Dear design team,

We sell home appliances under our own name and have them made under contract. We need a robot vacuum cleaner with a dust station, for families with pets who don't want to handle dust every day. We plan 100,000 sets a year.

The robot should sweep and vacuum hard floors and short carpet, map the rooms and also find its way in the dark. It must pass and turn between chair legs 400 mm apart, go under furniture with 110 mm of clearance, cross sills of 15 mm and stay off stairs. It should run for two hours on a charge, with at least 2,400 Pa of suction at the fan, and weigh no more than 3.5 kg, as people carry it upstairs. It holds at least 0.2 litres of dust and 0.2 litres of water. The water is for a wiping plate that we will add later as an accessory, so leave places for its two clips.

After a run it returns to the station by itself, charges and is emptied. The station takes at least eight full loads from the robot, and the owner then throws the dust away without touching or breathing it. It stands on the floor against a wall, within 300 mm wide, 240 mm deep (without the mains plug) and 400 mm high. It runs from 230 V, draws no more than 1,000 W, is double insulated and must pass IEC 60335.

Hair has to come off the main brush without tools, and the battery must be replaceable with an ordinary screwdriver. In the shop, no screw heads should show from above or in front. We refresh the look of the robot's top every year and don't want to change the rest of the robot for that.

Kind regards,
Product management, floor care

# The design

**Turning between chair legs, seeing in the dark**

The 400 mm gap decides the plan. A square robot with sides of 344 mm has a diagonal of 486 mm and would jam as it turns. A round one of 344 mm turns on the spot, and even its rub strip sweeps only 350 mm. The two drive wheels therefore stand on the cross diameter, with a caster in front.

A camera would keep the top flat but needs light. I take a bought lidar with a range of 8 m, and it costs height. Its head looks out through a slot 7 mm high between four posts, and the cap ends at 100 mm, under the limit of 110. The cap also gives 1.5 mm on four springs and presses a switch, so the robot notices when it wedges itself under a sofa.

Dust, water and filter go to the tail, because that is where the station can reach them. The battery in front has to balance the water: 0.41 kg at 86 mm ahead of the axle gives 35 kg mm, against about 0.26 kg of water at 120 mm behind it, or 31 kg mm. The bin's own weight comes on top, so the balance with a full tank is to be tested. If it tips back, the tank must shrink toward 0.2 litres or the nose take ballast.

**Emptying without a ramp**

The dust could leave through the belly. The belly is only 10 mm above the floor, though, and a duct 12 mm high with its walls doesn't fit under it, so the robot would have to climb a ramp. I put the port in the tail instead. Robot and station stand on the same floor, which sets the height. A soft lip on the station is cut to the tail's curve and overlaps it by 0.4 mm at its top edge; at the bottom it only touches, so the seal there is to be tested. The station's suction opens a sprung flap in the bin, and the sump's floor ramps up to that port.

In the station, a cup without a bag would have to be tipped out in the open air. A collared bag goes to the waste as it is. Its open 30 mm hole would let dust out as the bag is lifted, so a flap 33 mm across hangs behind the hole, inside the bag. The air pushes it open, and it falls shut when the motor stops. The motor's capsule is 119 mm across and the bag chamber 154 × 136 mm. Side by side they would fit the width, but the air would need a duct from the bag to the motor. I stack them, so that it passes straight down through the chamber's floor, and the station becomes 345 mm high.

A 24 V suction motor of 950 W would draw 40 A. I use a mains motor of 950 W with a 24 V supply beside it. The charging robot takes 24 V × 0.8 A = 19 W, so the total is about 975 W with losses. A vacuum switch stops the motor at 12 kPa. At that vacuum the lid, with about 211 cm² inside its rim, is pressed down with 253 N. It needs ribs, but no latch. The relay's coil returns through a switch behind the bag's collar, so the motor can't run without a bag.

**Wheels that follow a sill**

On a 15 mm sill the belly is lifted by 5 mm, and fixed wheels would hang in the air. Each wheel sits on a trailing arm, 52 mm behind its pivot, and can drop 28.5 mm. A 10 N spring on a 42 mm lever presses the wheel down with 8 N. When the robot stands, its weight overcomes the springs and it rests on stops, so its height stays fixed.

If the whole 3.1 kg rests on the two wheels, each carries 15 N. Climbing 15 mm with a 35 mm radius gives a lever of 28.7 mm, so each wheel needs 0.44 N m. The arm is the gear case, with ratios of 46:12, 46:12 and 36:10, which make 53 to 1. The motor's 0.005 N m becomes 0.26 N m before losses for continuous driving, and the current limit allows 0.8 N m for short climbs. From the robot's weight alone, the overhung wheel loads the inner end of its 8 mm sintered bush with 28 N, which is light for bronze.

The gears alternate acetal and nylon, so that the two gears of each mesh are of different plastics. The output gear is glass-filled. The same first gear serves both wheels and the main brush.

**A brush head that floats**

The main brush is 39 mm across and 160 mm long, with 1 mm of room in its tunnel. Its housing pivots ahead of it and gives 4.9 mm up and 1.3 mm down at the brush. A rigid air joint would hold it fast, so a rubber bellows leads to the bin. A 10,000 rpm motor through 8.3 to 1 gives 1,200 rpm and 0.08 N m before losses. Hair is the enemy of bearings here, so both ends run in sealed ball bearings. The guard has two latches that are pinched by hand, and the brush then lifts out.

Air goes from the brush through the bin, a pleated filter and a duct to a bought 25 W blower, and out on the left.

**Making 100,000 sets**

At this number nearly all plastic pieces are injection moulded, with drafted walls of about 2 mm (2.5 mm in the station) and ribs and hooks that release from the tool. Hidden shells are ABS, the bumper is PC-ABS, and the housings round the mains are flame-retardant ABS. The station's riser is an exception. It is 242 mm long, and 0.55 degrees of draft would make its ends differ by 4.6 mm in diameter. It is extruded and sawn, and its ends are turned for an O-ring. Contacts and leaf springs are stamped, and gaskets are cut from sheet. The water tank is welded ultrasonically.

The top is a separate glossy plate, bonded onto the upper shell. Next year's look needs only a new plate.

**Leads, assembly and service**

The main board lies flat in front, over the battery, with most of its plugs along the edges. Leads to the arms and the brush head have slack for the motion. Those to the upper shell have at least 70 mm, so they are plugged while the shell is held clear. On the station's control board, the mains plugs stand at least 23 mm from the low-voltage ones, centre to centre.

The wheel arms and brush drive are built first and set into the chassis from above. Blower, duct, board and bin follow, then the upper shell, screwed from below, the bumper and the bottom cover. Battery, brushes and guard go in last, from underneath. The station grows upward from its base, and its last four shell screws hide under the lid.

**Check against the brief**

- Turning in 400 mm: met, 350 mm. The side brush reaches 27 mm past the body, but its soft arms and bristles bend.
- Height of 110 mm: met, 100 mm.
- Station: met, 261 × 209 × 345 mm without the plug. The open lid needs about 540 mm of headroom and 20 mm behind the station.
- Two hours: missed at full power, to be tested on hard floors. The rated drives and lidar add up to 46 W without the electronics. With 2.6 Ah cells the pack would hold 14.4 V × 5.2 Ah = 75 Wh, which gives 1.6 hours at most. I take dearer 3.4 Ah cells of the same size, as 14.4 V × 6.8 Ah = 98 Wh allows 49 W. At full power that leaves 3 W, which the brush motor's losses alone can use up. On hard floors, which the controller tells by the brush motor's lower current, it slows the blower to 2,400 Pa, where it takes about 25 W × (2,400 / 2,700)^1.5 = 21 W. That leaves only about 7 W for the electronics and the brush motor's losses, so the two hours are still to be tested. At full power the miss stays open: it needs a larger pack and bay, or the buyer's word that two hours on hard floors are enough.
- Suction: met by the blower's rating of 2,700 Pa. The slower setting of 2,400 Pa leaves nothing for tolerance, so its speed must be set by measured suction.
- Sills of 15 mm: to be tested. The torque is there, but a wheel climbing on friction alone needs a grip of 1.4 times its load, more than rubber gives on a smooth edge, so the tread's blocks must hook onto it. If they slip, the tyre needs deeper blocks or a larger diameter. The caster's roller has a radius of only 11 mm and relies on the sloping front of its fork to get onto the sill.
- Stairs: missed when it backs up, otherwise to be tested. The four cliff sensors lie under the front arc, so the robot is blind behind. Before release two more must go under the tail, one to each side of the bin. The model doesn't have them yet: their places, their leads and their inputs on the main board have to be worked out.
- Dust and water: estimated at 0.23 and 0.26 litres, to be measured.
- Eight loads: the bag's body takes 2.0 litres, about nine loads. To be tested with hair.
- Throwing the dust away: to be tested. The dust stays in the bag and needn't be touched. The flap overlaps the hole by (33 − 30) / 2 = 1.5 mm all round, and dust that presses on it from inside pushes it onto its seat. Hair caught under it could hold it open, and dust heaped behind it could hinder it, so the test needs a full bag. If dust escapes, the collar needs a slide that shuts the hole.
- Robot's mass: 3.1 kg in my budget, to be weighed.
- 1,000 W: about 975 W by the ratings. The motor's tolerance can use up that margin, so it is to be tested. Above the limit, a weaker motor must go in. Double insulation and IEC 60335: to be tested.
- Cleaning on hard floors and carpet, mapping and docking in the dark, and emptying: to be tested.
- Main brush without tools: it comes out by hand. Whether wound hair then pulls off by hand is to be tested; if not, the bristle strips must give way to soft blades, and the bearing cap must pull off by hand. The side brush has one screw.
- Battery: met, a door with two screws.
- No visible screws, and a top that can change: met.
- Wiping plate: two shallow seats are there. The clips' hold is to be tested with the plate.

Two more points stay open. The charger gives 0.77 A, so a flat pack takes nearly nine hours or more; the buyer has to say whether that will do. The spring levers are ABS under constant load, about 6.5 MPa in the 7 × 3 mm bar, and their creep needs a long test in the gears' grease. If they sag or crack, the arm covers must be acetal.

design.py (build123d, millimetres) builds the pieces and their assembly, and ends with product, the parts list, where each made piece names the folder of its shop programs. Its other words: bodies: what moves as one, the first standing still; joins: how the copies of a body hold; joints: a tree, each at 0 in the pose drawn; stops: copies that meet at the end of a range; couples: gears, screws, belts and cables; followers: pushed along until they touch; rolls: how it runs on the floor; springs: their two ends; cables: drawn only; order: each copy with the way it comes from, and how far; show: about six seconds of the product at work; along: threaded on before the wire is fixed; bends: pressed aside as the other moves; limbs: a latch, tab or flap that bends as part of its piece; yearly: how many are made in a year; spec: the ratings, loads, sizes and flows of such a product; drives: what moves each axis. Part 1 of 5:

FILE: design.py
"""Robot vacuum with a self-emptying tower. The robot's centre is the origin, its nose points to -y and the tower stands behind it."""

import functools
import math

from build123d import *


# Moulding practice
WALL, THIN, TOWER_WALL = 2, 1.8, 2.5
DRAFT, TOWER_DRAFT, CORE_DRAFT, SHUT_DRAFT = 0.6, 0.55, 0.7, 3  # the last on edges along which the mould's halves shut
FILLET, TOWER_FILLET, RIB_FILLET = WALL / 2, TOWER_WALL / 2, WALL / 4  # inside corners
ROUND, TOWER_ROUND, UPRIGHT_FILLET = FILLET + WALL, TOWER_FILLET + TOWER_WALL, 1.6  # the corners behind them, and upright inside corners at their mouth
PLAY, GLUE, PRESS = 0.3, 0.06, 0.02
GATE_ROOM = 0.6  # beside an edge that carries the mark of a gate
TONGUE, TONGUE_HIGH, MELT = 1.3, 1.5, 0.03  # shear joint of an ultrasonic weld, drawn as welded: its tongue is moulded 0.25 proud of the wall
BOSS, PILOT, PASS, HEAD_ROOM = 6, 2.3, 3.2, 6.6  # for thread-forming screws ST2.9
SMALL_BOSS, SMALL_PILOT, SMALL_PASS = 4.4, 1.7, 2.4  # ST2.2
BIG_BOSS, BIG_PILOT, BIG_PASS = 8, 3.1, 4.3  # ST3.9
PCB = 1.6

# Robot: levels and radii
BELLY, BELLY_R, KEEL_R, KEEL_Z = 10, 143, 163, 18.5
SKIRT_Z, SKIRT_R, SHOULDER_Z, SHOULDER_R = 20, 172, 79, 169.4
DECK, DECK_TOP, DECK_R, REAR_DECK_R = 22.5, 24.5, 161, 168.5
ROOF, ROOF_TOP, TOP, PLATE_R, RIM_R, RIM_Z = 78, 80, 82, 158.5, 162, 74
SEAM_Y, BUMPER_END, BUMP = 12, 4, 4
COVER_SCREWS = [(s * x, y) for x, y in ((68, -123), (68, -44), (122.5, 45.5), (120, 100)) for s in (1, -1)]
SHELL_SCREWS, SHELL_JOINT = [(s * x, y) for x, y in ((38, -142), (154, 24), (122, 85)) for s in (1, -1)], 64
GRILLE_Y, GRILLE_Z, GRILLE_PITCH, GRILLE_SLOT, GRILLE_FIELD = 76, 47.5, 6, 2.6, (88, 36)
RESET_Y, RESET_Z, RESET_ANGLE, RESET_R = 49, 61, 162.9, 162
TACT_WIDE, TACT_DEEP = 6, 3.5  # body of a tact switch 6 x 6 x 5
SPEAKER_ANGLE, SPEAKER_R = 153, 157
LABEL, REAR_FLAT, REAR_FLAT_Z = (-49, 49, -51, -12), [(112, 91), (125, 91), (125, 101), (112, 114)], 17.5

# Bumper
STRIP_R, STRIP_TOP, LIP_R, LIP_Z = 162, 22, 166.3, 77.5
STRIP_SCREW_R, STRIP_SCREW_ANGLES = 169.1, (10, 37, 54, 84)
RUB_Z, RUB_HIGH, RUB_R, RUB_ANGLE = 32, 8, 175, 66
EYE_Z, EYE, EYE_Y = 56, (42, 18), -169.1
SIDE_EYE_Y, SIDE_EYE_Z, SIDE_EYE, SIDE_EYE_X, SIDE_EYE_ANGLE = -38.5, 47, (15, 33), 164.8, 13
FLAG_X, FLAG_Y, FLAG, FLAG_TOP = 84, -129, (2, 5), 33
LEAF_X, LEAF_Y, LEAF_Z = 58, -143, 44
LEAF = dict(thick=0.4, wide=8, radius=3, hole=(5, SMALL_PASS), runs=((12, 35), (41.1, -45), (3, 0)))
CLIFF_R, CLIFF_ANGLES, CLIFF = 157.5, (17, 62), (25, 9)
SENSOR_EAR, FRONT_SENSOR_Y, SIDE_SENSOR, REAR_SENSOR = 10, -151, (149.5, -36), (160, 71)
LEAD_CLIPS = [(-72, 100), (-78, 35), (-78, -20)]

# Battery and main board
DOOR, DOOR_SCREWS, DOOR_TABS, DOOR_CUP = (-70, 70, -111.5, -55), [(34, -62.5), (-34, -62.5)], (45, -45), 14.4
PACK, PACK_Y, PACK_Z, PACK_LEAD = (133, 38, 38), -86.5, 14.3, (-52, -63)  # eight 18650 cells
PACK_BOX = (-62, -42, -69, -59)  # beside the cells: the protection board and the connector
PACK_TOP, SOCKET_HIGH = PACK_Z + PACK[2], 8
MAIN_BOARD, MAIN_Y, MAIN_Z = (144, 68), -100, 58
MAIN_HOLES = [(62, 28), (-62, 28), (52, -28), (-52, -28)]
MAIN_PLUGS = {"battery": (-47, 24), "left wheel": (67.5, 13), "right wheel": (-67.5, 14), "roller": (-33.5, 29.5), "side brush": (-67.5, -17), "fan": (38, 29.5), "pump": (51, 29.5), "lidar": (-33.8, 16),
              "keys": (38, -29.5), "left sensors": (67.5, -5), "right sensors": (-67.5, -3.5), "tail": (44, 21), "speaker": (-67.5, -26)}

# Gears, 20 degrees, in grease, all
MODULE, SHIFT, BACKLASH = 0.6, 0.35, 0.1
PINION, GEAR, ROLLER_GEAR = 12, 46, 26
LAST_MODULE, LAST_PINION, LAST_GEAR, LAST_SHIFT = 0.75, 10, 36, -0.15  # the wheels' last stage; the shifts add up to the same centre distance
GEAR_WIDE, SECOND_WIDE, PINION_WIDE, OUTPUT_WIDE, CLUSTER_HIGH, GEAR_PIN = 3, 2.7, 3.6, 4.4, 7.6, 2
PIN_SEAT, PIN_SLOT = GEAR_PIN + 0.05, GEAR_PIN + 0.6
STAGE, GEAR_GATE = MODULE * (PINION + GEAR) / 2, (7, 0, 0.3)
MOTOR_SCREW, WHEEL_SHAFT, ROLLER_SCREW, ROLLER_SHAFT = 8.5, 2, 8, 2.3  # motor frames 370 (M3 at 17) and 385 (M2.5 at 16)

# Wheel modules
TYRE_D, TYRE_WIDE, TYRE_X, RIM_D, TREAD = 70, 17.5, 115.25, 61, 24
AXLE_D, AXLE_Z, PIVOT_Z, DROP = 5, TYRE_D / 2, 27, 32
ARM_X, ARM_R, ARM_DEEP, SLEEVE_D = 124.5, 17, 14.2, 28
ARM_ANGLE = math.degrees(math.asin((AXLE_Z - PIVOT_Z) / (3 * STAGE)))
PIVOT_Y = -3 * STAGE * math.cos(math.radians(ARM_ANGLE))
ARM_SCREWS = [(1.5 * STAGE, 14.7), (1.5 * STAGE, -14.7), (3 * STAGE + ARM_R, 0)]
GEAR_LEVELS, SPACER_Z = (2.3, 2.6, 6.2, 9.5), 5.9  # pinion, first, second and output gear
LEVER_TIP, LEVER_WIDE, LEVER_THICK, TRUNNION = (0, 42), 7, 3, 6
LEVER_ROOT, LEVER_NECK, LEVER_FILLET = [(-6.5, 22.5), (-5, 0), (23, 12)], 26, 4  # it spreads from under the housing's roof into the cover
CAM_R, CAM_FALL, CAM_ANGLES = 25.5, 2, (74, 98, 108)  # cam of the drop switch: start, end of the dwell, end of the ramp
SPRING_X, SPRING_Y, SPRING_Z = ARM_X + ARM_DEEP + THIN - LEVER_THICK / 2, 15.5, PIVOT_Z + LEVER_TIP[1]
HOOK_HALF, HOOK_FACE, HOOK_FILLET = 1.5, SPRING_Y - 0.68, 0.35  # the spring's hook on the housing; its throat is as round as the wire
HOOK_SEAT = SPRING_Z - HOOK_FILLET
WELL_IN, WELL_MID, WELL_OUT, WELL_Y, WELL_ARM_Y = 105.5, 127.5, 143, (-67, 37), (-61, 23)
WELL_ROOF, ARM_ROOF, CRADLE_X, CRADLE_GAP = 72, 55, WELL_IN - 3.7, 20
WELL_SIDE, COVER_SIDE = (TYRE_X - TYRE_WIDE / 2 - room for room in (2, 1.3))  # the well's wall and the bottom cover's edge beside the tyre
SLEEVE_SEAT, LEVER_PLAY = SLEEVE_D + 0.1, 0.2  # the bearing of the arm's tapered sleeve, and the arm's inward play at the flank of the lever's slot
WELL_SCREWS, DROP_SWITCH = [(114, -73.5), (136, 30), (150, -5)], (132.5, -45.3)

# Caster
CASTER_Y, CASTER_WELL, CASTER_FORK, CASTER_D, CASTER_WIDE, CASTER_TRAIL = -135, 48, 44, 22, 21, 9
CASTER_ROOF, STEM_D, STEM_TOP, STEM_LONG = 33, 4, 40, 14.5

# Main roller
ROLLER_Y, ROLLER_Z, ROLLER_D, ROLLER_HALF, CORE_D, CORE_BORE, TWIST = 35, 19.5, 39, 80, 18, 14, -50
ROLLER_SKIN, STRIP_HALF, STRIP_FOOT = 2.2, 77, (5.2, 1.2)
DRIVE_BEARING = (8, 16, 5)  # ball bearing 688-2RS
TUNNEL_R, TUNNEL_HALF, TUNNEL_FOOT = 20.5, 86, 8
GUARD, GUARD_Z, MOUTH, BAR_X = (-103, 103, 10.5, 70.5), 6, (-87, 87, 18.5, 51.5), 31.5
LATCH_X, LATCH_Y, TAB_X, TAB_THICK, TAB_GAP, BARB, BARB_Y = 48.5, 58.5, 37, 1.5, 3, 0.6, 61.6
THROAT, THROAT_END, LEDGE_Z = (-40, 40, 26.5, 38.5), 61.5, 19
FOLDS, FOLD_HIGH, FOLD_SLOPE, COLLAR = (65.7, 72.3), 3, 2.6, 3.8  # bellows of the soft duct
FLOAT_Y, FLOAT, SINK, REST_Y = -26, 4.6, 1.2, 60  # the head rides on its brush, and can rise and sink by these angles
TUNNEL_SCREWS = [(49, 39.5), (61, 13)]
ROLLER_MOTOR, ROLLER_CASE_DEEP, CASE_SCREWS = (-5, 30), 10.4, [(2, 45), (34, 35.5)]

# Side brush
BRUSH, BRUSH_R, BRUSH_ARM, BRUSH_HUB, DISH_R, DISH_DEEP, BRUSH_ANGLE = (-106, -102), 52, 32, 22, 35.5, 3, -92
BRUSH_MOTOR, BRUSH_EARS, BRUSH_SEAT = (18, 12), [(-16, 14), (28, -3)], 31

# Air path, all
FAN, FAN_D, FAN_Z, FAN_TOP, FAN_EYE, FAN_EARS = (60, -22), 64, 44, 61, 26, [(-35, 14), (16, -34)]
DUCT_LOW, DUCT_HIGH, DUCT_TOP, DUCT_STEP = 48.5, 63, 74.5, 10
DUCT_SCREWS = [(-58, 75), (106, 70), (50, -56)]
OUTLET, EXHAUST = (-44, 44, 50.5, 56), (72, 92, 50.5, 60)
BAY_Y, BAY_X, RAIL_X = 78.5, 110, 95.5

# Lidar, turret and button
LIDAR_Z, LIDAR_DECK, LIDAR_TOP, LIDAR_EARS = 62, 74.5, 95.7, [(26, 35.5), (26, -35.5), (-40, 24), (-40, -24)]
LIDAR_EAR_TOP, TURRET_FLANGE, TURRET_PRESS, TURRET_PAD = 65, 76, 1.5, 3
TURRET_PEG, TURRET_PEG_R, TURRET_PEG_ANGLE = 2.8, 36.8, 51
TURRET_R, TURRET_RING, TURRET_TOP, SCAN_LOW, SCAN_HIGH, TURRET_POSTS, TRIM_D, TRIM = 33.8, 36.2, 99.5, 83.5, 90.5, 4, 66, 0.5
BUTTON_Y, BUTTON_D = -113, 32
PLATE_SPRUE = (0, 46)
KEY_BOARD, KEY_Y, KEY_TOP, KEY_HIGH, CAP_KEY_HIGH = (56, 78), -88, 71, 3.8, 1.5
KEY_HOLES, KEYS, KEY_PLUG = [(24, -25), (-24, -25), (0, 24)], [(0, -34), (0, -16), (0, 34)], (22.5, 17)
KEY_GAP, ROCK, TORSION_BAR = 0.2, 2.9, (1.6, 1.2)
CONTACT_ANGLE, CONTACT_R, CONTACT_TOP = 16, 171, 72.5
CONTACT = dict(thick=0.4, wide=16, radius=1.2, hole=(3.5, SMALL_PASS), runs=((17.3, 90), (2.8, 90), (3, 0)))
REAR_EYE = (-12, 12, 67, 75)

# Bin and tank
BIN_FRONT, BIN_R, BIN_TOP, BIN_HALF, BIN_ROOM, TUB_HALF = 80, 170.6, 56, (106, 109.5), 64, 94.5
TANK_TOP, SUMP_Z, RAMP_Y, AIR_WAY_Y = BIN_TOP + WALL, 15.5, (104, 136), 153.8
INLET_FLAP, INLET_FLAP_ROOT, INLET_FLAP_OPEN = 0.5, 37.5, 75
MOP_SEAT_X, MOP_SEAT_R = (46, 91), (145, 159)
PORT, PORT_SEAT, SEAT = (-28, 28, 26.5, 46.5), 144, (-22, 22, 28.4, 40.4)
FLAP_Y, FLAP_Z, FLAP_OPEN = 148.6, 42.6, 75
FILL, PUMP, PUMP_FLOOR, PUMP_PADS = (-92.5, 108), (90, 95.5), 28.5, [(95.5, 43), (89.5, 43)]
PUMP_LONG, PUMP_FLAT, WIRE_WAY, CAP_TOP = 29, 5, (88.3, 96.7, 82, 85), 63
LID_PIN_Y, LID_PIN_Z, LID_HALF, FILTER, FILTER_Z = 82, 60.5, 81, (-54, 54, 85.3, 125.3), 41.3
FILTER_MIDDLE, FILTER_TAB, SEAL_HALF, SEAL_Z = (FILTER[2] + FILTER[3]) / 2, 9, 76, 53.5
FRAME_LUGS, LID_LATCH_Y, LID_LATCH_Z, LID_HOOK_Z, LID_LATCH_OPEN = (17.25, -17.25), 145.3, 51, TANK_TOP + WALL + 0.1, 6
NOZZLES, GALLERY_TOP, GALLERY_LID, HOSE = [(-3, 2.5), (-3, -2.5)], 14, 1.5, (4, 2, 4.5)  # outlet and inlet of the pump
NOZZLE_D, SOCKET_D, SOCKET_FLOOR, SPIGOT_D, SPIGOT_HOSE = 2.2, 3.8, 23, 3.1, (5, 3, 4.5)
COIL_X, COIL_R, COIL_WIRE, COIL_PITCH, COIL_TURNS, COIL_LEG = -25.5, 1.95, 0.3, 0.4, 6.25, 9  # spring of the flap
CATCH_Y, CATCH_Z, CATCH_PRESS = 163, 51, 2.7
DRIP_X, DRIP_Y, SPOUT_SCREWS, TANK_SCREWS, TANK_CUP = (-69, 0, 69), 101, [(32, 149), (-32, 149)], [(87, 106), (-87, 106)], 14.5

# Tower, about its own upright axis
TOWER_Y, TOWER_HALF, TOWER_DEEP, CORNER, CORNER_R = 247, 130, 103, (48, 15), 80
FOOT, BASE_TOP, TOWER_SEAM, TOWER_RIM, TOWER_TOP, BELT = 1.5, 4, 170, 338, 345, 0.7
RIM_SET = BELT - (TOWER_RIM - TOWER_SEAM) * math.tan(math.radians(TOWER_DRAFT))
RECESS_Y, RECESS_Z, RECESS_R, STORE_Y, STORE_Z = -61, 122, 18, 88, 112
PANEL_Y, PANEL_R, PANEL_TURN, PANEL_CORNER = -71, 250, 56, 60
VENT_Y, VENT_Z, VENT_PITCH, VENT_ROWS, VENT_COLUMNS, VENT_D = 3, 71.5, 10, 13, 11, 3
DISPLAY_Z, DISPLAY_D, DISPLAY_Y, DISPLAY_BOARD, DISPLAY_HOLES, LAMP_PITCH = 259, 68, -93, (40, 40), [(15, 0), (-15, 0)], 14
BEACON, BEACON_BACK, BEACON_Y, BEACON_BOARD, BEACON_HOLES = (-70, 70, 87, 115), -67.5, -68, (100, 20), [(36, 0), (-36, 0)]
BEACON_Z, BEACON_FRONT = (BEACON[2] + BEACON[3]) / 2, -84
EMITTER_PITCH, EMITTER_RISE, SLIT, BAFFLE, BAFFLE_WALL = 6, 2, 1.4, (-22, 22, -9.8, 8), 1.4
BASE_LABEL = (30, 78, -16, 28)
PRONG_X, PRONG_Y, PRONG_Z = 12, -62, 65
PRONG = dict(thick=0.4, wide=14, radius=1.2, hole=(4, SMALL_PASS), runs=((9, 8), (31.4, 82), (13, 90), (2, 90), (9, 0)))
LIP_SIZE, LIP_NECK, LIP_BORE, PORT_Z = (70, 33), (62, 27), (56, 21), 36.5
BASE_SCREWS, PANEL_FEET, BASE_CUP = [(x, y) for x in (108, -108) for y in (32, -32)], [(64, -66.5), (-64, -66.5)], 8.5
PANEL_SCREWS, STORE_SCREWS, INLET_Z = [(78, 78), (-78, 78)], [(14, 78), (-14, 78)], 50
CHANNEL, CHANNEL_FRONT = [(-29, -90), (29, -90), (29, -28), (16, -7), (-83, 38), (-102, 13), (-29, -44)], -57
CHANNEL_SCREWS, CHANNEL_COVER, CHANNEL_SEAT, CHANNEL_ROOF, CELL = [(42, -57), (-42, -57), (-83, -17), (-45, 35), (22, 4)], 3.2, 6, 24, 24
RISER, RISER_D, RISER_BORE, RISER_TOP, BAG_INLET_Z = (-79, 18), 32, 28.4, 268, 292
RISER_LONG, LEAD_IN, LEAD_ANGLE, LEAD_ROUNDS = RISER_TOP - CHANNEL_ROOF - WALL, 2.5, 15, (0.4, 3)  # lead-in for an O-ring, ISO 3601-2
MOTOR, CAPSULE_R, CAPSULE_Z, CHAMBER_Z = (6, 5), 59.5, 54, 168
CAPSULE_LEGS, CAPSULE_EARS = [(43, -10, 15), (-24, -20, 37), (6, 38, 15)], [(63, a) for a in (0, 122, -122)]
CHAMBER, CHAMBER_TOP, DECK_SCREWS = (-56, 98, -68, 68), TOWER_RIM - TOWER_WALL, [(-66, -45), (-66, 52), (107, -28), (107, 28)]
RAIL_FACE, BAG_SWITCH, BAG_SWITCH_TRAVEL, VACUUM_SWITCH = -51, (-2, 256.5), 1.2, (-14, 225)
BAG_LIFT, BAG_RIBS, BAG_RIB_R = 12, 12, (43, 54)  # the bag's height over the chamber's floor, and the ribs that carry it
SUPPLY, SUPPLY_Z, SUPPLY_HOLES = (77, 0), 14, [(x, y) for x in (22.2, -22.2) for y in (35, -35)]
CONTROL_BOARD, CONTROL_Y, CONTROL_Z, CONTROL_HOLES = (124, 36), 64.5, 12, [(x, y) for x in (58, -58) for y in (14, -14)]
CONTROL_PLUGS = {"24 V": (-7, -13.5), "contacts": (-30, -13.5), "beacon": (-46, 13.5), "display": (-31, 13.5), "bag switch": (-46, -13.5), "mains": (49, -7), "supply": (28, -7), "motor": (16, -7)}
BEACON_PLUG, DISPLAY_PLUG = (0, -5), (0, -7)
HINGE_Y, HINGE_Z, HINGE_R, HINGE_PIN, LUG, KNUCKLE, LID_OPEN = 100.3, 338.2, 3, 2.5, 10, 29, 95

SIDES = (1, -1)
FAR = 400


# Sketches

def polar(r, angle, about=(0, 0)):
    return about[0] + r * math.cos(math.radians(angle)), about[1] + r * math.sin(math.radians(angle))


def moved(points, by):
    return [(x + by[0], y + by[1]) for x, y in points]


def both(points):
    """The points and their mirror images across the centre line."""
    return [(s * x, y) for s in SIDES for x, y in points]


def rect(x0, x1, y0, y1, r=0, grow=0):
    with BuildSketch() as sketch:
        with Locations(((x0 + x1) / 2, (y0 + y1) / 2)):
            size = abs(x1 - x0) + 2 * grow, abs(y1 - y0) + 2 * grow
            RectangleRounded(*size, r) if r else Rectangle(*size)
    return sketch.sketch


def disc(d, *centres):
    with BuildSketch() as sketch:
        with Locations(*(centres or [(0, 0)])):
            Circle(d / 2)
    return sketch.sketch


def stadium(wide, high, at=(0, 0)):
    with BuildSketch() as sketch:
        with Locations(at):
            SlotOverall(max(wide, high), min(wide, high), rotation=90 * (high > wide))
    return sketch.sketch


def flatted(d):
    """The section of a motor's shaft with its flat."""
    return disc(d) & rect(-d, d / 2 - 0.5, -d, d)


def poly(points, r=0):
    if sum(a[0] * b[1] - a[1] * b[0] for a, b in zip(points, [*points[1:], points[0]])) < 0:
        points = points[::-1]
    with BuildSketch() as sketch:
        Polygon(*points, align=None)
        if r:
            fillet(sketch.vertices(), r)
    return sketch.sketch


def mirrored(half, r=0):
    """An outline that is symmetric about the centre line, from its right half."""
    return poly([*half, *[(-x, y) for x, y in half[::-1]]], r)


def grown(outline, by):
    with BuildSketch() as sketch:
        add(outline)
        offset(amount=by, kind=Kind.INTERSECTION)
    return sketch.sketch


def eased(outline, r=UPRIGHT_FILLET):
    """The outline with its outer corners rounded."""
    with BuildSketch() as sketch:
        add(grown(outline, -r))
        offset(amount=r)
    return sketch.sketch


def belt(*circles):
    """The outline of a belt round the circles (centre, radius), taken anticlockwise."""
    ways = [math.degrees(math.atan2(b[1] - a[1], b[0] - a[0]) - math.acos((ra - rb) / math.dist(a, b))) for (a, ra), (b, rb) in zip(circles, [*circles[1:], circles[0]])]
    with BuildSketch() as sketch:
        with BuildLine():
            for k, (centre, r) in enumerate(circles):
                following, r_next = circles[(k + 1) % len(circles)]
                CenterArc(centre, r, ways[k - 1], (ways[k] - ways[k - 1]) % 360)
                Line(polar(r, ways[k], centre), polar(r_next, ways[k], following))
        make_face()
    return sketch.sketch


def gear(teeth, shift, module=MODULE):
    """Involute spur gear with a tooth on +x."""
    pitch = module * teeth / 2
    base, tip, root = pitch * math.cos(math.radians(20)), pitch + module * (1 + shift), pitch - module * (1.25 - shift)
    involute = lambda r: math.tan(a := math.acos(min(base / r, 1))) - a
    thick = module * (math.pi / 2 + 2 * shift * math.tan(math.radians(20))) - BACKLASH / 2
    half = lambda r: math.degrees(thick / 2 / pitch + involute(pitch) - involute(r))
    low = max(base, root + 0.1)
    with BuildSketch() as sketch:
        with BuildLine():
            for k in range(teeth):
                rise, fall = ([polar(r, k * 360 / teeth + s * half(r)) for r in (root, low, (2 * low + tip) / 3, tip)] for s in (-1, 1))
                for flank in (rise, fall):
                    Line(*flank[:2])
                    ThreePointArc(*flank[1:])
                Line(rise[-1], fall[-1])
                Line(fall[0], polar(root, (k + 1) * 360 / teeth - half(root)))
        make_face()
    return sketch.sketch


def meshed(driver, turn, teeth, follower, follower_teeth):
    """The angle of a gear that meshes with the driver."""
    line = math.degrees(math.atan2(follower[1] - driver[1], follower[0] - driver[0]))
    return line + 180 + 180 / follower_teeth + (line - turn) * teeth / follower_teeth


# Features. Sketches that are taken along x lie in y, z; those along y lie in x, z.

def drafted(sketch, start, end, draft=DRAFT, along="z", r=0, foot=0):
    """The sketch, extruded from the level start, where it is widest, to the level end. r rounds its far edges, and foot blends it into the floor that it stands on."""
    plane, sign = {"z": (Plane.XY, 1), "x": (Plane.YZ, 1), "y": (Plane.XZ, -1)}[along]
    solids = []
    for face in sketch.faces():
        with BuildPart(mode=Mode.PRIVATE) as feature:
            extrude(face if face.normal_at().Z > 0 else -face, amount=abs(end - start), taper=draft)
            if r:
                fillet(feature.faces().sort_by(Axis.Z)[-1].edges(), r)
            if foot:
                extrude(disc(2 * FAR), amount=-1)
                fillet(feature.edges().filter_by_position(Axis.Z, -0.01, 0.01).sort_by(SortBy.LENGTH)[:-1], foot)
                extrude(disc(3 * FAR), amount=-2, mode=Mode.SUBTRACT)
        solid = feature.part if sign * (end - start) > 0 else feature.part.mirror(Plane.XY)
        solids += [s.moved(plane.location * Pos(0, 0, sign * start)) for s in solid.solids()]
    return Part(solids)


def pad(sketch, start, end, draft=DRAFT, along="z", mode=Mode.ADD, r=0, foot=0):
    add(drafted(sketch, start, end, draft, along, r, foot), mode=mode)


def pocket(sketch, start, end, draft=DRAFT, along="z", r=0):
    pad(sketch, start, end, draft, along, Mode.SUBTRACT, r)


def holes(centres, d, start, end, along="z"):
    pocket(disc(d, *centres), start, end, 0, along)


def bosses(centres, root, tip, d=BOSS, pilot=PILOT, floor=None, along="z", foot=0):
    """Screw bosses; the pilot hole reaches from the tip to the floor."""
    pad(disc(d + 0.02 * abs(tip - root), *centres), root, tip, DRAFT, along, foot=foot)
    floor = root if floor is None else floor
    pocket(disc(pilot, *centres), tip, floor, DRAFT * (abs(tip - floor) > 8), along)


def bore(d, low, neck, high, at=(0, 0)):
    """A bore that is formed by two pins, which meet at its neck."""
    flare = lambda z: (d / 2 + abs(z - neck) * math.tan(math.radians(TOWER_DRAFT)), z)
    turned([(0, low), flare(low), flare(neck), flare(high), (0, high)], at, Mode.SUBTRACT)


def posts(centres, tip, root=DECK_TOP, under=DECK, pilot=PILOT):
    """Tall screw bosses, cored from below."""
    bosses(centres, root, tip, BOSS + 0.6, pilot, under, foot=FILLET)
    pocket(disc(3.8, *centres), under, tip - 9)


def spun(profile, at=(0, 0)):
    """A profile of (radius, height), revolved about an upright axis."""
    with BuildPart(mode=Mode.PRIVATE) as feature:
        revolve(Plane.XZ * poly(profile), Axis.Z)
    return feature.part.moved(Pos(*at))


def turned(profile, at=(0, 0), mode=Mode.ADD):
    add(spun(profile, at), mode=mode)


def bent_strip(thick, wide, radius, hole, runs):
    """A stamped strip: its first run lies along +x, and each (length, angle) is a flat followed by a bend."""
    middle, at, heading, sides = radius + thick / 2, (0, thick / 2), 0, ([], [])
    with BuildSketch() as section:
        with BuildLine():
            for length, angle in runs:
                end = polar(length, heading, at)
                centre = polar(math.copysign(middle, angle), heading + 90, end)
                for side, s in zip(sides, SIDES):
                    side.append(Line(*(polar(s * thick / 2, heading + 90, p) for p in (at, end))))
                    if angle:
                        ThreePointArc(*(polar(math.copysign(middle, angle) - s * thick / 2, heading - 90 + f * angle, centre) for f in (0, 0.5, 1)))
                at, heading = polar(math.copysign(middle, angle), heading - 90 + angle, centre), heading + angle
            Line(sides[0][0] @ 0, sides[1][0] @ 0)
            Line(sides[0][-1] @ 1, sides[1][-1] @ 1)
        make_face()
    with BuildPart() as strip:
        pad(section.sketch, -wide / 2, wide / 2, 0, "y")
        holes([(hole[0], 0)], hole[1], 0, thick)
    return strip.part


def sleeve(outer, bore, long):
    """A plain tube along z: a pipe, a bush, or the room that a coil spring takes."""
    with BuildPart() as tube:
        pad(disc(outer), 0, long, 0)
        holes([(0, 0)], bore, 0, long)
    return tube.part


def sheet(outline, thick):
    """A flat piece, cut from sheet."""
    with BuildPart() as flat:
        extrude(outline, amount=thick, dir=(0, 0, 1))
    return flat.part


def other_hand(piece, about=Plane.YZ):
    with BuildPart() as twin:
        add(piece.mirror(about))
    return twin.part


def place(at, up=(0, 0, 1), toward=None):
    """Puts a piece's origin at a point, with its z along up and its x along toward."""
    return Plane(at, x_dir=toward or ((0, 0, 1) if abs(up[0]) > 0.1 else (1, 0, 0)), z_dir=up).location


# Robot: body

def skin_r(z):
    """Radius of the side wall, which leans in toward the top."""
    return SKIRT_R + (SHOULDER_R - SKIRT_R) * (z - SKIRT_Z) / (SHOULDER_Z - SKIRT_Z)


def drum(inset, low, high):
    return spun([(0, low), (skin_r(low) - inset, low), (skin_r(high) - inset, high), (0, high)])


def belly(inset, rim=KEEL_R, high=30):
    """All that lies above the underside's skin."""
    return spun([(0, BELLY + inset), (BELLY_R - inset / 5, BELLY + inset), (KEEL_R - inset / 5, KEEL_Z + inset), *[(rim, KEEL_Z + inset)] * (rim > KEEL_R), (max(rim, KEEL_R - inset / 5), high), (0, high)])


def radial(outline, angles, r):
    """Copies of an outline on the front arc, at the angles to each side of the nose."""
    return Sketch([f for a in angles for s in SIDES for f in (Rot(0, 0, s * a) * Pos(0, -r) * outline).faces()])


def dish(lift):
    """The hollow in which the side brush turns."""
    return spun([(0, BELLY - 1), (DISH_R + 2.5 + lift / 2, BELLY - 1), (DISH_R + lift / 2, BELLY + lift), (DISH_R - 9 + lift / 2, BELLY + DISH_DEEP + lift), (0, BELLY + DISH_DEEP + lift)], BRUSH)


def make_bottom_cover():
    rim = SKIRT_Z - PLAY
    with BuildPart() as cover:
        pad(disc(HEAD_ROOM + 3, *COVER_SCREWS), BELLY, DECK)
        pad(disc(CASTER_WELL + 2 * WALL, (0, CASTER_Y)), BELLY, rim)
        pad(rect(*DOOR, 6, WALL), BELLY, BELLY + THIN + WALL, 0)
        pad(disc(13, *DOOR_SCREWS), BELLY, DOOR_CUP + WALL)
        pad(disc(BOSS, *DOOR_SCREWS), BELLY, DECK - 0.2)
        add(dish(WALL))
        for s in SIDES:
            pad(sided(grown(poly(REAR_FLAT, 1), THIN), s), BELLY, REAR_FLAT_Z + THIN)
        add(belly(1), mode=Mode.INTERSECT)
        turned([(0, BELLY), (BELLY_R, BELLY), (KEEL_R, KEEL_Z), (KEEL_R, rim), (KEEL_R - 2.3, rim), (BELLY_R - 0.4, BELLY + WALL), (0, BELLY + WALL)])
        pad((disc(2 * skin_r(SKIRT_Z) - 5) - disc(2 * KEEL_R - 3)) & rect(-FAR, FAR, SEAM_Y + 1, FAR), KEEL_Z, KEEL_Z + WALL, 0)
        add(dish(0), mode=Mode.SUBTRACT)
        holes([BRUSH], BRUSH_HUB + 5, BELLY, DECK)
        pocket(disc(CASTER_WELL, (0, CASTER_Y)), BELLY, DECK)
        for s in SIDES:
            pocket(sided(poly(REAR_FLAT, 1), s), BELLY, REAR_FLAT_Z)
            pocket(poly([(s * x, y) for x, y in ((COVER_SIDE, -44), (ARM_X - 1, -44), (ARM_X - 1, -59), (WELL_OUT + 1, -59), (WELL_OUT + 1, 20), (WELL_MID + 1, 20), (WELL_MID + 1, WELL_Y[1]), (COVER_SIDE, WELL_Y[1]))], 1.5), BELLY, DECK, 0)
        pocket(rect(*GUARD[:3], GUARD[3] + 1, 1.5, 0.8) + rect(-TUNNEL_HALF, TUNNEL_HALF, LATCH_Y, GUARD[3] + 4.5, 1), BELLY, DECK, 0)
        pocket(rect(-RAIL_X, RAIL_X, BAY_Y + 0.5, FAR, 3), BELLY, DECK, 0)
        pocket(rect(-BAY_X, BAY_X, 127, FAR), BELLY, DECK, 0)
        pocket(radial(rect(-CLIFF[0] / 2, CLIFF[0] / 2, -2 * CLIFF[1], CLIFF[1] / 2, 1.8, PLAY), CLIFF_ANGLES, CLIFF_R), BELLY, DECK, 0)
        pocket(rect(*DOOR, 4, PLAY), BELLY, BELLY + THIN, 0)
        pocket(rect(-PACK[0] / 2 - 1, PACK[0] / 2 + 1, DOOR[2] + 3.5, PACK_Y + PACK[1] / 2 + 0.5, 1) + rect(*PACK_BOX, 1, 0.7), BELLY, DECK)
        pocket(disc(9.4, *DOOR_SCREWS), BELLY, DOOR_CUP)
        holes(DOOR_SCREWS, PILOT, BELLY, DECK)
        pocket(rect(*LABEL, 5), BELLY, BELLY + 0.3, 0)
        pocket(disc(HEAD_ROOM, *COVER_SCREWS), BELLY, DECK - WALL)
        holes(COVER_SCREWS, PASS, BELLY, DECK)
    return cover.part


def make_battery_door():
    edge, ledge = DOOR[2] + 3.8, BELLY + THIN + WALL
    with BuildPart() as door:
        pad(rect(*DOOR[:3], DOOR[3] + PLAY - GATE_ROOM, 3.7), BELLY, BELLY + THIN, 0)
        pad(disc(9, *DOOR_SCREWS), BELLY + THIN, DOOR_CUP)
        for x in DOOR_TABS:
            pad(rect(x - 6, x + 6, edge, edge + 1.8), BELLY + THIN, ledge + 2.3)
            pad(rect(x - 5.9, x + 5.9, edge - 1.6, edge + 0.5), ledge + 0.8, ledge + 2.3, 0)
            pocket(rect(x - 6.5, x + 6.5, edge - 1.9, edge + 0.2), BELLY, ledge + 0.8)
        pocket(disc(BOSS, *DOOR_SCREWS), BELLY, DOOR_CUP - THIN)
        holes(DOOR_SCREWS, PASS, BELLY, DOOR_CUP)
    return door.part


def make_battery_pad():
    return sheet(rect(-25, 25, -15, 15, 3), 3.5)


def tyre_well(grow=0):
    return rect(WELL_SIDE, WELL_MID, *WELL_Y, 2 + grow, grow)


def arm_well(grow=0):
    return rect(WELL_MID - 8, WELL_OUT, *WELL_ARM_Y, 2 + grow, grow)


def sided(outline, s):
    return outline if s > 0 else Sketch([f.mirror(Plane.YZ) for f in outline.faces()])


def bay_windows():
    """Openings for the soft duct and the pump's contacts in the wall before the bin."""
    return rect(*THROAT, 3, 1) + disc(2.98, *PUMP_PADS)


def make_chassis():
    bays = rect(-PACK[0] / 2, PACK[0] / 2, PACK_Y - PACK[1] / 2, PACK_Y + PACK[1] / 2, 1.5, 0.5), rect(*PACK_BOX[:2], PACK_Y, PACK_BOX[3], 1.5, 0.6)
    wall_r, inner = DECK_R - 1, CRADLE_X
    with BuildPart() as chassis:
        pad(disc(2 * DECK_R) + (disc(2 * REAR_DECK_R) & rect(-FAR, FAR, SEAM_Y + 1, FAR)), DECK, DECK_TOP, 0)
        # Front wall, notched for the springs and sensors
        turned([(wall_r - 2.4, DECK_TOP), (wall_r, DECK_TOP), (wall_r - 0.55, ROOF - 2), (wall_r - 1.85, ROOF - 2)])
        fillet(chassis.edges(Select.LAST).filter_by_position(Axis.Z, DECK, DECK_TOP + 0.01), FILLET - 0.1)
        pocket(rect(-FAR, FAR, SEAM_Y + 3, FAR), ROOF, DECK_TOP)
        pocket(rect(-LEAF_X - 11, LEAF_X + 11, -FAR, 0), ROOF, LEAF_Z - 7)
        pocket(rect(-FAR, FAR, SIDE_SENSOR[1] - 9, SIDE_SENSOR[1] + 9), ROOF, SIDE_EYE_Z - 9)
        # Lobes that stop the bumper
        pad(disc(2 * (skin_r(DECK_TOP) - 2.1), (0, BUMP)) & (Sketch() + [rect(x0, x1, -FAR, FLAG_Y) for x0, x1 in ((-88, -40), (-20, 20), (40, 88))]), DECK, DECK_TOP, 0)
        # Battery bay and caster well
        for bay in bays:
            pad(grown(bay, WALL), DECK_TOP, PACK_TOP + WALL, r=ROUND, foot=FILLET)
        pad(disc(CASTER_WELL + 2 * WALL - 0.6, (0, CASTER_Y)), DECK_TOP, CASTER_ROOF + WALL, r=WALL, foot=FILLET)
        for bay in bays:
            pocket(bay, DECK, PACK_TOP, r=FILLET)
        pocket(disc(CASTER_WELL - 0.6, (0, CASTER_Y)), DECK, CASTER_ROOF, r=FILLET)
        pocket(Pos(*PACK_LEAD) * rect(-4.6, 4.6, -2.6, 2.6), PACK_TOP, PACK_TOP + WALL, 0)
        bosses([(0, CASTER_Y)], CASTER_ROOF + WALL, STEM_TOP - 0.1, 8, STEM_D + 0.2, CASTER_ROOF)
        # Bay for the bin
        pad(rect(-BAY_X - WALL, BAY_X + WALL, BAY_Y - 2.2, BAY_Y), DECK_TOP, DUCT_LOW)
        for s in SIDES:
            pad(rect(s * (THROAT[1] + 8), s * (BAY_X + WALL), BAY_Y - 2.2, BAY_Y), DECK_TOP, DUCT_LOW, foot=FILLET)
            pad(rect(s * BAY_X, s * (BAY_X + 2.2), BAY_Y - 1, 123), DECK_TOP, BIN_TOP, foot=FILLET)
            pad(rect(s * (BAY_X - 10), s * (BAY_X - 7), BAY_Y - 1, BIN_FRONT + 0.2), DECK_TOP, DUCT_LOW - 4)
        pocket(bay_windows(), BAY_Y + 1, BAY_Y - 3, 0, "y")
        posts(DUCT_SCREWS, DUCT_TOP - WALL)
        pocket(rect(-RAIL_X, RAIL_X, BAY_Y + 0.5, FAR, 3), DECK, DECK_TOP + FILLET, 0)
        # Wheel wells, with the cradles of the arms and of the roller housing
        for s in SIDES:
            pad(sided(tyre_well(WALL) + arm_well(WALL) + rect(inner - 1, WELL_IN, PIVOT_Y - 19, FLOAT_Y + 7) + disc(7.6, *WELL_SCREWS), s), DECK_TOP, PIVOT_Z, 0)
            pad(sided(rect(inner, WELL_IN - 0.2, PIVOT_Y - 18, PIVOT_Y + 18), s), DECK, 15)
        pad(disc(BOSS, *both(WELL_SCREWS)), DECK, 18)
        for s in SIDES:
            pocket(sided(tyre_well() + arm_well(), s), PIVOT_Z, DECK)
            pad(sided(rect(WELL_OUT - 2, WELL_OUT + 1, PIVOT_Y - 6, PIVOT_Y + 6), s), DECK, PIVOT_Z)
            pocket(sided(rect(84, inner, PIVOT_Y - 14.5, PIVOT_Y + 14.5), s), PIVOT_Z, DECK)
            pocket(disc(SLEEVE_SEAT, (PIVOT_Y, PIVOT_Z)) + rect(PIVOT_Y - CRADLE_GAP / 2, PIVOT_Y + CRADLE_GAP / 2, 0, PIVOT_Z), s * (inner - 2), s * (WELL_IN + 1), 0, "x")
            holes([(PIVOT_Y, PIVOT_Z)], TRUNNION + PLAY, s * (WELL_OUT - 3), s * (WELL_OUT + 4), "x")
            holes([(FLOAT_Y, PIVOT_Z)], TRUNNION + PLAY, s * (inner - 2), s * (WELL_IN + 1), "x")
        holes(both(WELL_SCREWS), PILOT, 18, PIVOT_Z)
        pocket(poly([(-inner, -32.5), (-84, -32.5), (-84, -21), (-42, -21), (-42, 9), (84, 9), (84, -32.5), (inner, -32.5), (inner, 71), (46, 71), (46, BAY_Y - 2.4), (-46, BAY_Y - 2.4), (-46, 71), (-inner, 71)]), PIVOT_Z, DECK)
        # Posts
        bosses(COVER_SCREWS, DECK_TOP, DECK + 9, floor=DECK, foot=FILLET)
        pad(disc(HEAD_ROOM + 4.4, *SHELL_SCREWS), DECK_TOP, SHELL_JOINT, foot=FILLET)
        pocket(disc(HEAD_ROOM + 0.6, *SHELL_SCREWS), DECK, SHELL_JOINT - WALL)
        holes(SHELL_SCREWS, PASS, DECK, SHELL_JOINT)
        bosses(moved(MAIN_HOLES[:2], (0, MAIN_Y)), PACK_TOP + WALL, MAIN_Z, SMALL_BOSS + 0.6, SMALL_PILOT, PACK_TOP)
        posts(moved(MAIN_HOLES[2:], (0, MAIN_Y)), MAIN_Z, pilot=SMALL_PILOT)
        posts(moved(FAN_EARS, FAN), FAN_Z)
        bosses(moved(BRUSH_EARS, BRUSH), DECK_TOP, BRUSH_SEAT, floor=DECK)
        holes([BRUSH], 17, DECK, DECK_TOP)
        posts(both([(SIDE_SENSOR[0], SIDE_SENSOR[1] + SENSOR_EAR)]), SIDE_EYE_Z - 1)
        posts([(SENSOR_EAR, FRONT_SENSOR_Y)], EYE_Z - 1, CASTER_ROOF + WALL, CASTER_ROOF)
        # Seats of the bumper's springs, flags and switches, and of the cliff sensors
        for s in SIDES:
            pad(rect(s * (LEAF_X - 6), s * (LEAF_X + 5), LEAF_Y - 0.2, LEAF_Y + WALL) + rect(s * LEAF_X - 2.3, s * LEAF_X + 2.3, LEAF_Y + 1, LEAF_Y + 8), DECK_TOP, LEAF_Z + 4)
            pocket(rect(s * FLAG_X - FLAG[0] / 2 - PLAY, s * FLAG_X + FLAG[0] / 2 + PLAY, FLAG_Y - FLAG[1] / 2, FLAG_Y + FLAG[1] / 2 + BUMP + 0.5), DECK, DECK_TOP, 0)
        holes(both([(LEAF_X, LEAF_Z)]), SMALL_PILOT, LEAF_Y - 1, LEAF_Y + 7, "y")
        pad(disc(SMALL_BOSS, *both([(FLAG_X, FLAG_Y + 15)])), DECK, DECK - 3, 0)
        holes(both([(FLAG_X, FLAG_Y + 15)]), SMALL_PILOT, DECK - 3, DECK_TOP)
        pocket(radial(rect(-6, 6, 0.7, 4.2), CLIFF_ANGLES, CLIFF_R), DECK, DECK_TOP + FILLET, 0)
        # Plate for the loudspeaker
        pad(Rot(0, 0, SPEAKER_ANGLE) * rect(SPEAKER_R - 2.2, SPEAKER_R + 0.24, -10, 10), DECK_TOP, GRILLE_Z + 9, foot=FILLET)
        # Tapered slot, into which the reset switch is pressed down onto a ledge; its key looks out between the lips
        seat, half = Rot(0, 0, RESET_ANGLE) * Pos(RESET_R, 0), TACT_WIDE / 2
        pad(seat * rect(-2, TACT_DEEP + 1.7, -half - 2, half + 2), DECK_TOP, RESET_Z + half + 1, foot=FILLET)
        pocket(seat * (rect(0, TACT_DEEP, -half, half, grow=0.04) + rect(0, 2 * TACT_DEEP, -2, 2)), RESET_Z + half + 1, DECK_TOP)
        pad(seat * rect(-1, 1.3, -half - 0.5, half + 0.5), DECK_TOP, RESET_Z - half)
    return chassis.part


def shell_blank():
    """The upper shell before it is hollowed; in front it steps in behind the bumper."""
    with BuildPart(mode=Mode.PRIVATE) as blank:
        turned([(0, SKIRT_Z), (SKIRT_R, SKIRT_Z), (SHOULDER_R, SHOULDER_Z), (SHOULDER_R - 1.5, SHOULDER_Z + 1), (PLATE_R + 1, TOP), (PLATE_R + PLAY, TOP), (PLATE_R + PLAY, ROOF_TOP), (0, ROOF_TOP)])
        add(drafted(rect(-FAR, FAR, -FAR, SEAM_Y + 0.1), TOP + 1, RIM_Z) - spun([(0, RIM_Z), (RIM_R, RIM_Z), (RIM_R - 0.1, TOP + 1), (0, TOP + 1)]), mode=Mode.SUBTRACT)
    return blank.part


def shell_room():
    with BuildPart(mode=Mode.PRIVATE) as room:
        add(drum(2.2, SKIRT_Z, ROOF))
        fillet(room.edges().sort_by(Axis.Z)[-1], FILLET)
    return room.part

def make_upper_shell():
    tail_y, tail_z = REAR_SENSOR
    with BuildPart() as shell:
        add(shell_blank())
        add(shell_room() - drafted(rect(-FAR, FAR, -FAR, SEAM_Y + WALL), ROOF + 1, RIM_Z), mode=Mode.SUBTRACT)
        pocket(disc(2 * RIM_R - 3.6), RIM_Z, ROOF, r=FILLET)
        pocket(rect(-FAR, FAR, -FAR, SEAM_Y + 0.57), SKIRT_Z, RIM_Z)
        pocket(rect(-BAY_X - 0.8, BAY_X + 0.8, BAY_Y, FAR), SKIRT_Z, BIN_ROOM)
        # Exhaust grille on the left, loudspeaker slot and reset hole on the right
        field = stadium(*GRILLE_FIELD, (GRILLE_Y, GRILLE_Z))
        add(drafted(field, FAR / 2, -FAR / 2, 0, "x") - drum(0.6, SKIRT_Z, ROOF), mode=Mode.SUBTRACT)
        for row, long in enumerate((62, 72, 78, 72, 62), -2):
            slot = stadium(long, GRILLE_SLOT, (GRILLE_Y, GRILLE_Z + row * GRILLE_PITCH))
            pocket(slot, SKIRT_R, BAY_X + 2, DRAFT, "x")
            if row:
                add(drafted(slot, -SKIRT_R, -BAY_X, 0, "x") - drum(1, SKIRT_Z, ROOF), mode=Mode.SUBTRACT)
        pocket(stadium(60, GRILLE_SLOT, (GRILLE_Y, GRILLE_Z)), -SKIRT_R, -BAY_X - 2, DRAFT, "x")
        holes([(RESET_Y, RESET_Z)], 2, -SKIRT_R, -BELLY_R, "x")
        # Tail: charging contacts and docking receiver
        pocket(rect(*REAR_EYE, 2), SKIRT_R, RIM_R, 0, "y")
        x = polar(CONTACT_R, 90 - CONTACT_ANGLE)[0]
        for s in SIDES:
            pocket(rect(s * (x - 8.8), s * (x + 8.1), CONTACT_TOP - 6.2, CONTACT_TOP + 0.1), SKIRT_R, PLATE_R - 3, 0, "y")
            pad(rect(s * (BIN_HALF[0] - 4), s * (BIN_HALF[0] - 2.2), BIN_FRONT + 3, 125), ROOF, TANK_TOP + PLAY, foot=RIB_FILLET)
        bosses(both([polar(CONTACT_R - 15.4, 90 - CONTACT_ANGLE)]), ROOF, CONTACT_TOP, SMALL_BOSS, SMALL_PILOT, ROOF_TOP)
        bosses([(-SENSOR_EAR, tail_y)], ROOF, tail_z + 1, floor=ROOF_TOP)
        # Openings and bosses under the top plate
        holes([(0, 0)], 2 * (TURRET_RING + PLAY), ROOF, ROOF_TOP)
        holes([(0, BUTTON_Y)], BUTTON_D + 2 * PLAY, ROOF, ROOF_TOP)
        holes([PLATE_SPRUE], 8, ROOF, ROOF_TOP)
        bosses(SHELL_SCREWS, ROOF, SHELL_JOINT, floor=ROOF_TOP, foot=RIB_FILLET)
        bosses(LIDAR_EARS, ROOF, LIDAR_EAR_TOP, floor=ROOF_TOP)
        bosses(moved(KEY_HOLES, (0, KEY_Y)), ROOF, KEY_TOP, floor=ROOF_TOP)
        # Forks into which the tail's leads are pressed
        for x, y in LEAD_CLIPS:
            pad(Sketch() + [rect(x + s * 1.2, x + s * 2.6, y - 2.5, y + 2.5) for s in SIDES], ROOF, ROOF - 7)
    return shell.part


def make_top_plate():
    with BuildPart() as plate:
        pad(disc(2 * PLATE_R), 0, TOP - ROOF_TOP, 1)
        holes([(0, 0)], 2 * (TURRET_RING + PLAY), 0, TOP - ROOF_TOP)
        holes([(0, BUTTON_Y)], BUTTON_D + 2 * PLAY, 0, TOP - ROOF_TOP)
    return plate.part


def make_rear_window():
    return sheet(rect(*REAR_EYE[:2], -4, 4, 2 - GLUE, -GLUE), 1.6)


def make_charging_contact():
    return bent_strip(**CONTACT)


def scan_slot():
    """The cone from the ring's inner edge to the cap's outer edge; the posts stand outside it."""
    return spun([(0, TURRET_FLANGE), (TURRET_R + 0.6, TURRET_FLANGE), (TURRET_R + 0.5, SCAN_LOW), (TURRET_R, SCAN_HIGH), (0, SCAN_HIGH)])


def make_turret():
    low, high = SCAN_LOW, SCAN_HIGH
    with BuildPart() as turret:
        turned([(0, TURRET_TOP), (TURRET_R - 0.6, TURRET_TOP), (TURRET_R - 0.1, TURRET_TOP - 0.5), (TURRET_R, high), (TURRET_R - 1.9, high), (TURRET_R - 2, TURRET_TOP - THIN), (0, TURRET_TOP - THIN)])
        fillet(turret.faces().filter_by(Plane.XY).sort_by(Axis.Z)[1].edges(), THIN / 2)
        turned([(TURRET_R + 0.6, TURRET_FLANGE), (TURRET_RING + 3, TURRET_FLANGE), (TURRET_RING + 3, ROOF), (TURRET_RING, ROOF), (TURRET_RING - 0.1, low - 0.6), (TURRET_RING - 0.7, low), (TURRET_R + 0.5, low)])
        for k in range(TURRET_POSTS):
            add(drafted(poly([(TURRET_R - 1.6, high), (TURRET_R - 0.4, high), (TURRET_R + 0.4, low), (TURRET_R + 0.9, low - 1), (TURRET_RING - 0.5, low - 1), (TURRET_RING - 1, high + 0.5), (TURRET_R - 0.3, high + 2), (TURRET_R - 1.6, high + 2)]), -1.5, 1.5, 0, "y").rotate(Axis.Z, k * 360 / TURRET_POSTS)
                & drafted(Rot(0, 0, k * 360 / TURRET_POSTS) * rect(20, 50, -1.45, 1.45), low - 1, high + 2))
        add(scan_slot(), mode=Mode.SUBTRACT)
        # Ears that slide on the lidar's bosses, and the tongue over the cap switch
        ears = disc(11, *LIDAR_EARS) + rect(-44, -30, -25, -15) + rect(-44, -30, 15, 25) + rect(-3, 3, KEY_Y + KEYS[2][1] - 3, -TURRET_RING)
        pad(ears - disc(2 * TURRET_RING), TURRET_FLANGE, ROOF, 0)
        holes(LIDAR_EARS, BOSS + 0.7, TURRET_FLANGE, ROOF)
        # Pressed down, the flange lands on the lidar's belt case and two pegs on its far ears, so the cap stays clear of the head
        pegs = [polar(TURRET_PEG_R, s * TURRET_PEG_ANGLE) for s in SIDES]
        pad(disc(TURRET_PEG, *pegs), TURRET_FLANGE, LIDAR_EAR_TOP + TURRET_PRESS, foot=RIB_FILLET)
    return turret.part


def make_trim_disc():
    return sheet(disc(TRIM_D), TRIM)


def make_turret_pad():
    """It presses the cap switch, and takes up the rest of the turret's travel."""
    return sheet(disc(5), TURRET_PAD)


def make_turret_spring():
    return sleeve(8, 7.1, TURRET_FLANGE - LIDAR_EAR_TOP)


def make_button():
    """A rocker over two keys. It tilts on two torsion bars midway between them, whose eyes the key board holds; its origin is the centre of its face."""
    under, eyes, (wide, thick) = ROOF - TOP, moved(KEY_HOLES[:2], (0, KEY_Y - BUTTON_Y)), TORSION_BAR
    with BuildPart() as button:
        pad(disc(BUTTON_D), under, 0)
        pad(disc(BUTTON_D) + rect(eyes[1][0], eyes[0][0], -wide / 2, wide / 2), under - thick, under, 0)
        pocket(disc(BUTTON_D - 3.2), under - thick, -1.8)
        pad(disc(3, *moved(KEYS[:2], (0, KEY_Y - BUTTON_Y))), -1.8, KEY_TOP + KEY_HIGH + KEY_GAP - TOP)
        pad(disc(BOSS + 3.2, *eyes), under, KEY_TOP - TOP)
        pocket(disc(BOSS + 0.4, *eyes), under, KEY_TOP - TOP)
    return button.part


def board_blank(size, screw_holes, d=PASS, r=3):
    return sheet(rect(-size[0] / 2, size[0] / 2, -size[1] / 2, size[1] / 2, r) - disc(d, *screw_holes), PCB)


def make_main_board():
    return board_blank(MAIN_BOARD, MAIN_HOLES, SMALL_PASS)


def make_key_board():
    return board_blank(KEY_BOARD, KEY_HOLES)


# Robot: bumper

STRIP_SCREWS = [polar(STRIP_SCREW_R, s * a - 90) for a in STRIP_SCREW_ANGLES for s in SIDES]


def bumper_room():
    return drum(2.1, STRIP_TOP, LIP_Z)


def make_bumper():
    with BuildPart() as bumper:
        turned([(0, STRIP_TOP), (skin_r(STRIP_TOP), STRIP_TOP), (SHOULDER_R, SHOULDER_Z), (SHOULDER_R - 1, ROOF_TOP), (0, ROOF_TOP)])
        add(bumper_room(), mode=Mode.SUBTRACT)
        holes([(0, 0)], 2 * LIP_R, LIP_Z, ROOF_TOP)
        ribs = drafted(radial(rect(-2.8, 2.8, -5, 5), STRIP_SCREW_ANGLES, STRIP_SCREW_R), LIP_Z, STRIP_TOP)
        add(ribs & (drum(1, STRIP_TOP, LIP_Z) - spun([(0, STRIP_TOP), (STRIP_SCREW_R - SMALL_BOSS / 2, STRIP_TOP), (LIP_R + 0.1, LIP_Z), (0, LIP_Z)])))
        holes(STRIP_SCREWS, SMALL_PILOT, STRIP_TOP, STRIP_TOP + 7)
        pocket(rect(-FAR, FAR, BUMPER_END - 0.6, FAR), ROOF_TOP, STRIP_TOP)
        pocket(stadium(*EYE, (0, EYE_Z)), -SKIRT_R, -RIM_R, 0, "y")
        pocket(stadium(*SIDE_EYE, (SIDE_EYE_Y, SIDE_EYE_Z)), -SKIRT_R, SKIRT_R, 0, "x")
    return bumper.part


def make_rub_strip():
    low, high, end = RUB_Z - RUB_HIGH / 2, RUB_Z + RUB_HIGH / 2, polar(SKIRT_R, RUB_ANGLE - 90)[1]
    with BuildPart() as strip:
        with BuildSketch(Plane.XZ):
            with BuildLine():
                ThreePointArc((skin_r(low), low), (RUB_R, RUB_Z), (skin_r(high), high))
                Line((skin_r(high), high), (skin_r(low), low))
            make_face()
        revolve(axis=Axis.Z)
        pad(rect(-FAR, end, low - 0.1, high + 0.1, RUB_HIGH / 2), -FAR, FAR, 0, "x", Mode.INTERSECT)
    return strip.part


def make_front_window():
    return sheet(grown(stadium(*EYE), -GLUE), WALL)


def make_side_window():
    with BuildPart() as window:
        pad(grown(stadium(*SIDE_EYE), -GLUE), -5, 5, 0)
        Box(40, 40, 1.6, rotation=(0, -SIDE_EYE_ANGLE, 0), mode=Mode.INTERSECT)
    return window.part


def make_bumper_strip():
    with BuildPart() as strip:
        ring = (disc(2 * SKIRT_R) - disc(2 * STRIP_R)) & rect(-FAR, FAR, -FAR, BUMPER_END)
        ring -= radial(rect(-17.5, 17.5, -8.6, 9, 3), CLIFF_ANGLES, CLIFF_R) + radial(disc(26), (46,), 153)
        for s in SIDES:
            ring += rect(s * FLAG_X - 4, s * FLAG_X + 4, FLAG_Y - 14, FLAG_Y + 3.5) + rect(s * (DECK_R - 5), s * (STRIP_R + 3), -24, -12)
        pad(ring, SKIRT_Z, STRIP_TOP, 0)
        for s in SIDES:
            pad(rect(s * FLAG_X - FLAG[0] / 2, s * FLAG_X + FLAG[0] / 2, FLAG_Y - FLAG[1] / 2, FLAG_Y + FLAG[1] / 2), STRIP_TOP, FLAG_TOP)
        holes(STRIP_SCREWS, SMALL_PASS, SKIRT_Z, STRIP_TOP)
        holes(STRIP_SCREWS, 4.4, SKIRT_Z, SKIRT_Z + 0.8)
    return strip.part


def make_bumper_spring():
    return bent_strip(**LEAF)


# Robot: wheel modules. The arm's x runs from the pivot to the axle, its z outward.

def arm_outline(inset=0):
    return belt(((0, MOTOR_SCREW), 5 - inset), ((0, 0), 7.5 - inset), ((0, -MOTOR_SCREW), 5 - inset), ((STAGE, 0), ARM_R - inset), ((3 * STAGE, 0), ARM_R - inset), ((STAGE, 0), ARM_R - inset))


def make_wheel_arm():
    gears, axle = [(STAGE, 0), (2 * STAGE, 0)], [(3 * STAGE, 0)]
    with BuildPart() as arm:
        pad(arm_outline(), 0, ARM_DEEP)
        pocket(arm_outline(THIN), ARM_DEEP, WALL, r=THIN / 2)
        pocket(disc(6, (0, MOTOR_SCREW), (0, -MOTOR_SCREW)), WALL + FILLET, WALL, 0)  # flat seats for the heads of the motor's screws
        pad(disc(SMALL_BOSS + 0.3, *ARM_SCREWS), 0, ARM_DEEP)
        pocket(disc(SMALL_PILOT + 0.1, *ARM_SCREWS), ARM_DEEP, ARM_DEEP - 8)
        pad(disc(SLEEVE_D), 0, WALL, 0)
        pad(disc(SLEEVE_D + 0.2), 0, -26)
        pocket(disc(25.1), -26, 0)
        holes([(0, 0)], 6.5, 0, WALL)
        holes([(0, MOTOR_SCREW), (0, -MOTOR_SCREW)], PASS, 0, WALL)
        for centre, level in zip(gears, GEAR_LEVELS[1:]):
            bosses([centre], WALL, level - 0.2, 5, GEAR_PIN - 0.01, 1)  # the cover holds the pin's other end
        pad(disc(11.6, *axle), WALL, 5.8)
        pad(disc(11.6, *axle), 0, -2.2)
        bore(7.93, -2.2, WALL, 5.8, *axle)
    return arm.part


def lever(turn=0):
    """The spring lever's outline with the spring's eye, about the pivot, in the robot's y and z."""
    x, z = LEVER_TIP
    w = LEVER_WIDE / 2
    with BuildSketch() as bar:
        add(poly([*LEVER_ROOT, (w, LEVER_NECK), (x + w, z + 3), (x - w, z + 3), (-w, LEVER_NECK)]))
        fillet(bar.vertices().group_by(Axis.Y)[-2], LEVER_FILLET)
    return Rot(0, 0, turn) * (bar.sketch + disc(4.4, (x + w, z)) - disc(1.8, (x + w, z)))


def drop_cam(sink=0):
    """The cam that keeps the drop switch pressed until the wheel hangs."""
    start, dwell, end = CAM_ANGLES
    with BuildSketch() as cam:
        with BuildLine():
            CenterArc((0, 0), CAM_R, start, dwell - start)
            Polyline(polar(CAM_R, dwell), polar(CAM_R - CAM_FALL, end), (0, 0), polar(CAM_R, start))
        make_face()
    return Rot(0, 0, -ARM_ANGLE) * Pos(0, -sink) * cam.sketch


def make_left_arm_cover():
    face = ARM_DEEP + THIN
    with BuildPart() as cover:
        outline = arm_outline(0.15) + disc(SMALL_BOSS + 0.6, *ARM_SCREWS)
        pad(outline + lever(-ARM_ANGLE) + drop_cam(), ARM_DEEP, face, 0)
        pad(drop_cam() - drop_cam(THIN), ARM_DEEP, DROP_SWITCH[0] - ARM_X - 2.5)
        pad(lever(-ARM_ANGLE) - arm_outline(-PLAY), face - LEVER_THICK, ARM_DEEP, 0)
        bosses([(0, 0)], ARM_DEEP, GEAR_LEVELS[0] + PINION_WIDE + 0.4, 5, WHEEL_SHAFT + 0.6, ARM_DEEP + 0.2)  # keeps the pinion on its shaft
        bosses([(STAGE, 0)], ARM_DEEP, GEAR_LEVELS[1] + CLUSTER_HIGH + 0.2, 5, PIN_SEAT, face - 1)
        # The first gear's pin locates the cover; the second's sits in a slot along the line between them
        pad(disc(5, (2 * STAGE, 0)), ARM_DEEP, GEAR_LEVELS[2] + CLUSTER_HIGH + 0.2)
        pocket(stadium(PIN_SLOT, PIN_SEAT, (2 * STAGE, 0)), GEAR_LEVELS[2] + CLUSTER_HIGH + 0.2, face - 1, 0)
        pad(disc(9, (3 * STAGE, 0)), face, face + 1.5)
        holes([(3 * STAGE, 0)], AXLE_D + 0.2, ARM_DEEP, face + 1.5)
        pad(disc(TRUNNION), face, face + 4.5)
        pocket(disc(2.4), face + 4.5, face)
        holes(ARM_SCREWS, SMALL_PASS, ARM_DEEP, face)
    return cover.part


def make_right_arm_cover():
    return other_hand(make_left_arm_cover(), Plane.XZ)


def make_pinion():
    with BuildPart() as pinion:
        pad(gear(PINION, SHIFT), 0, PINION_WIDE, 0)
        pocket(flatted(WHEEL_SHAFT - PRESS), 0, PINION_WIDE, 0)
    return pinion.part
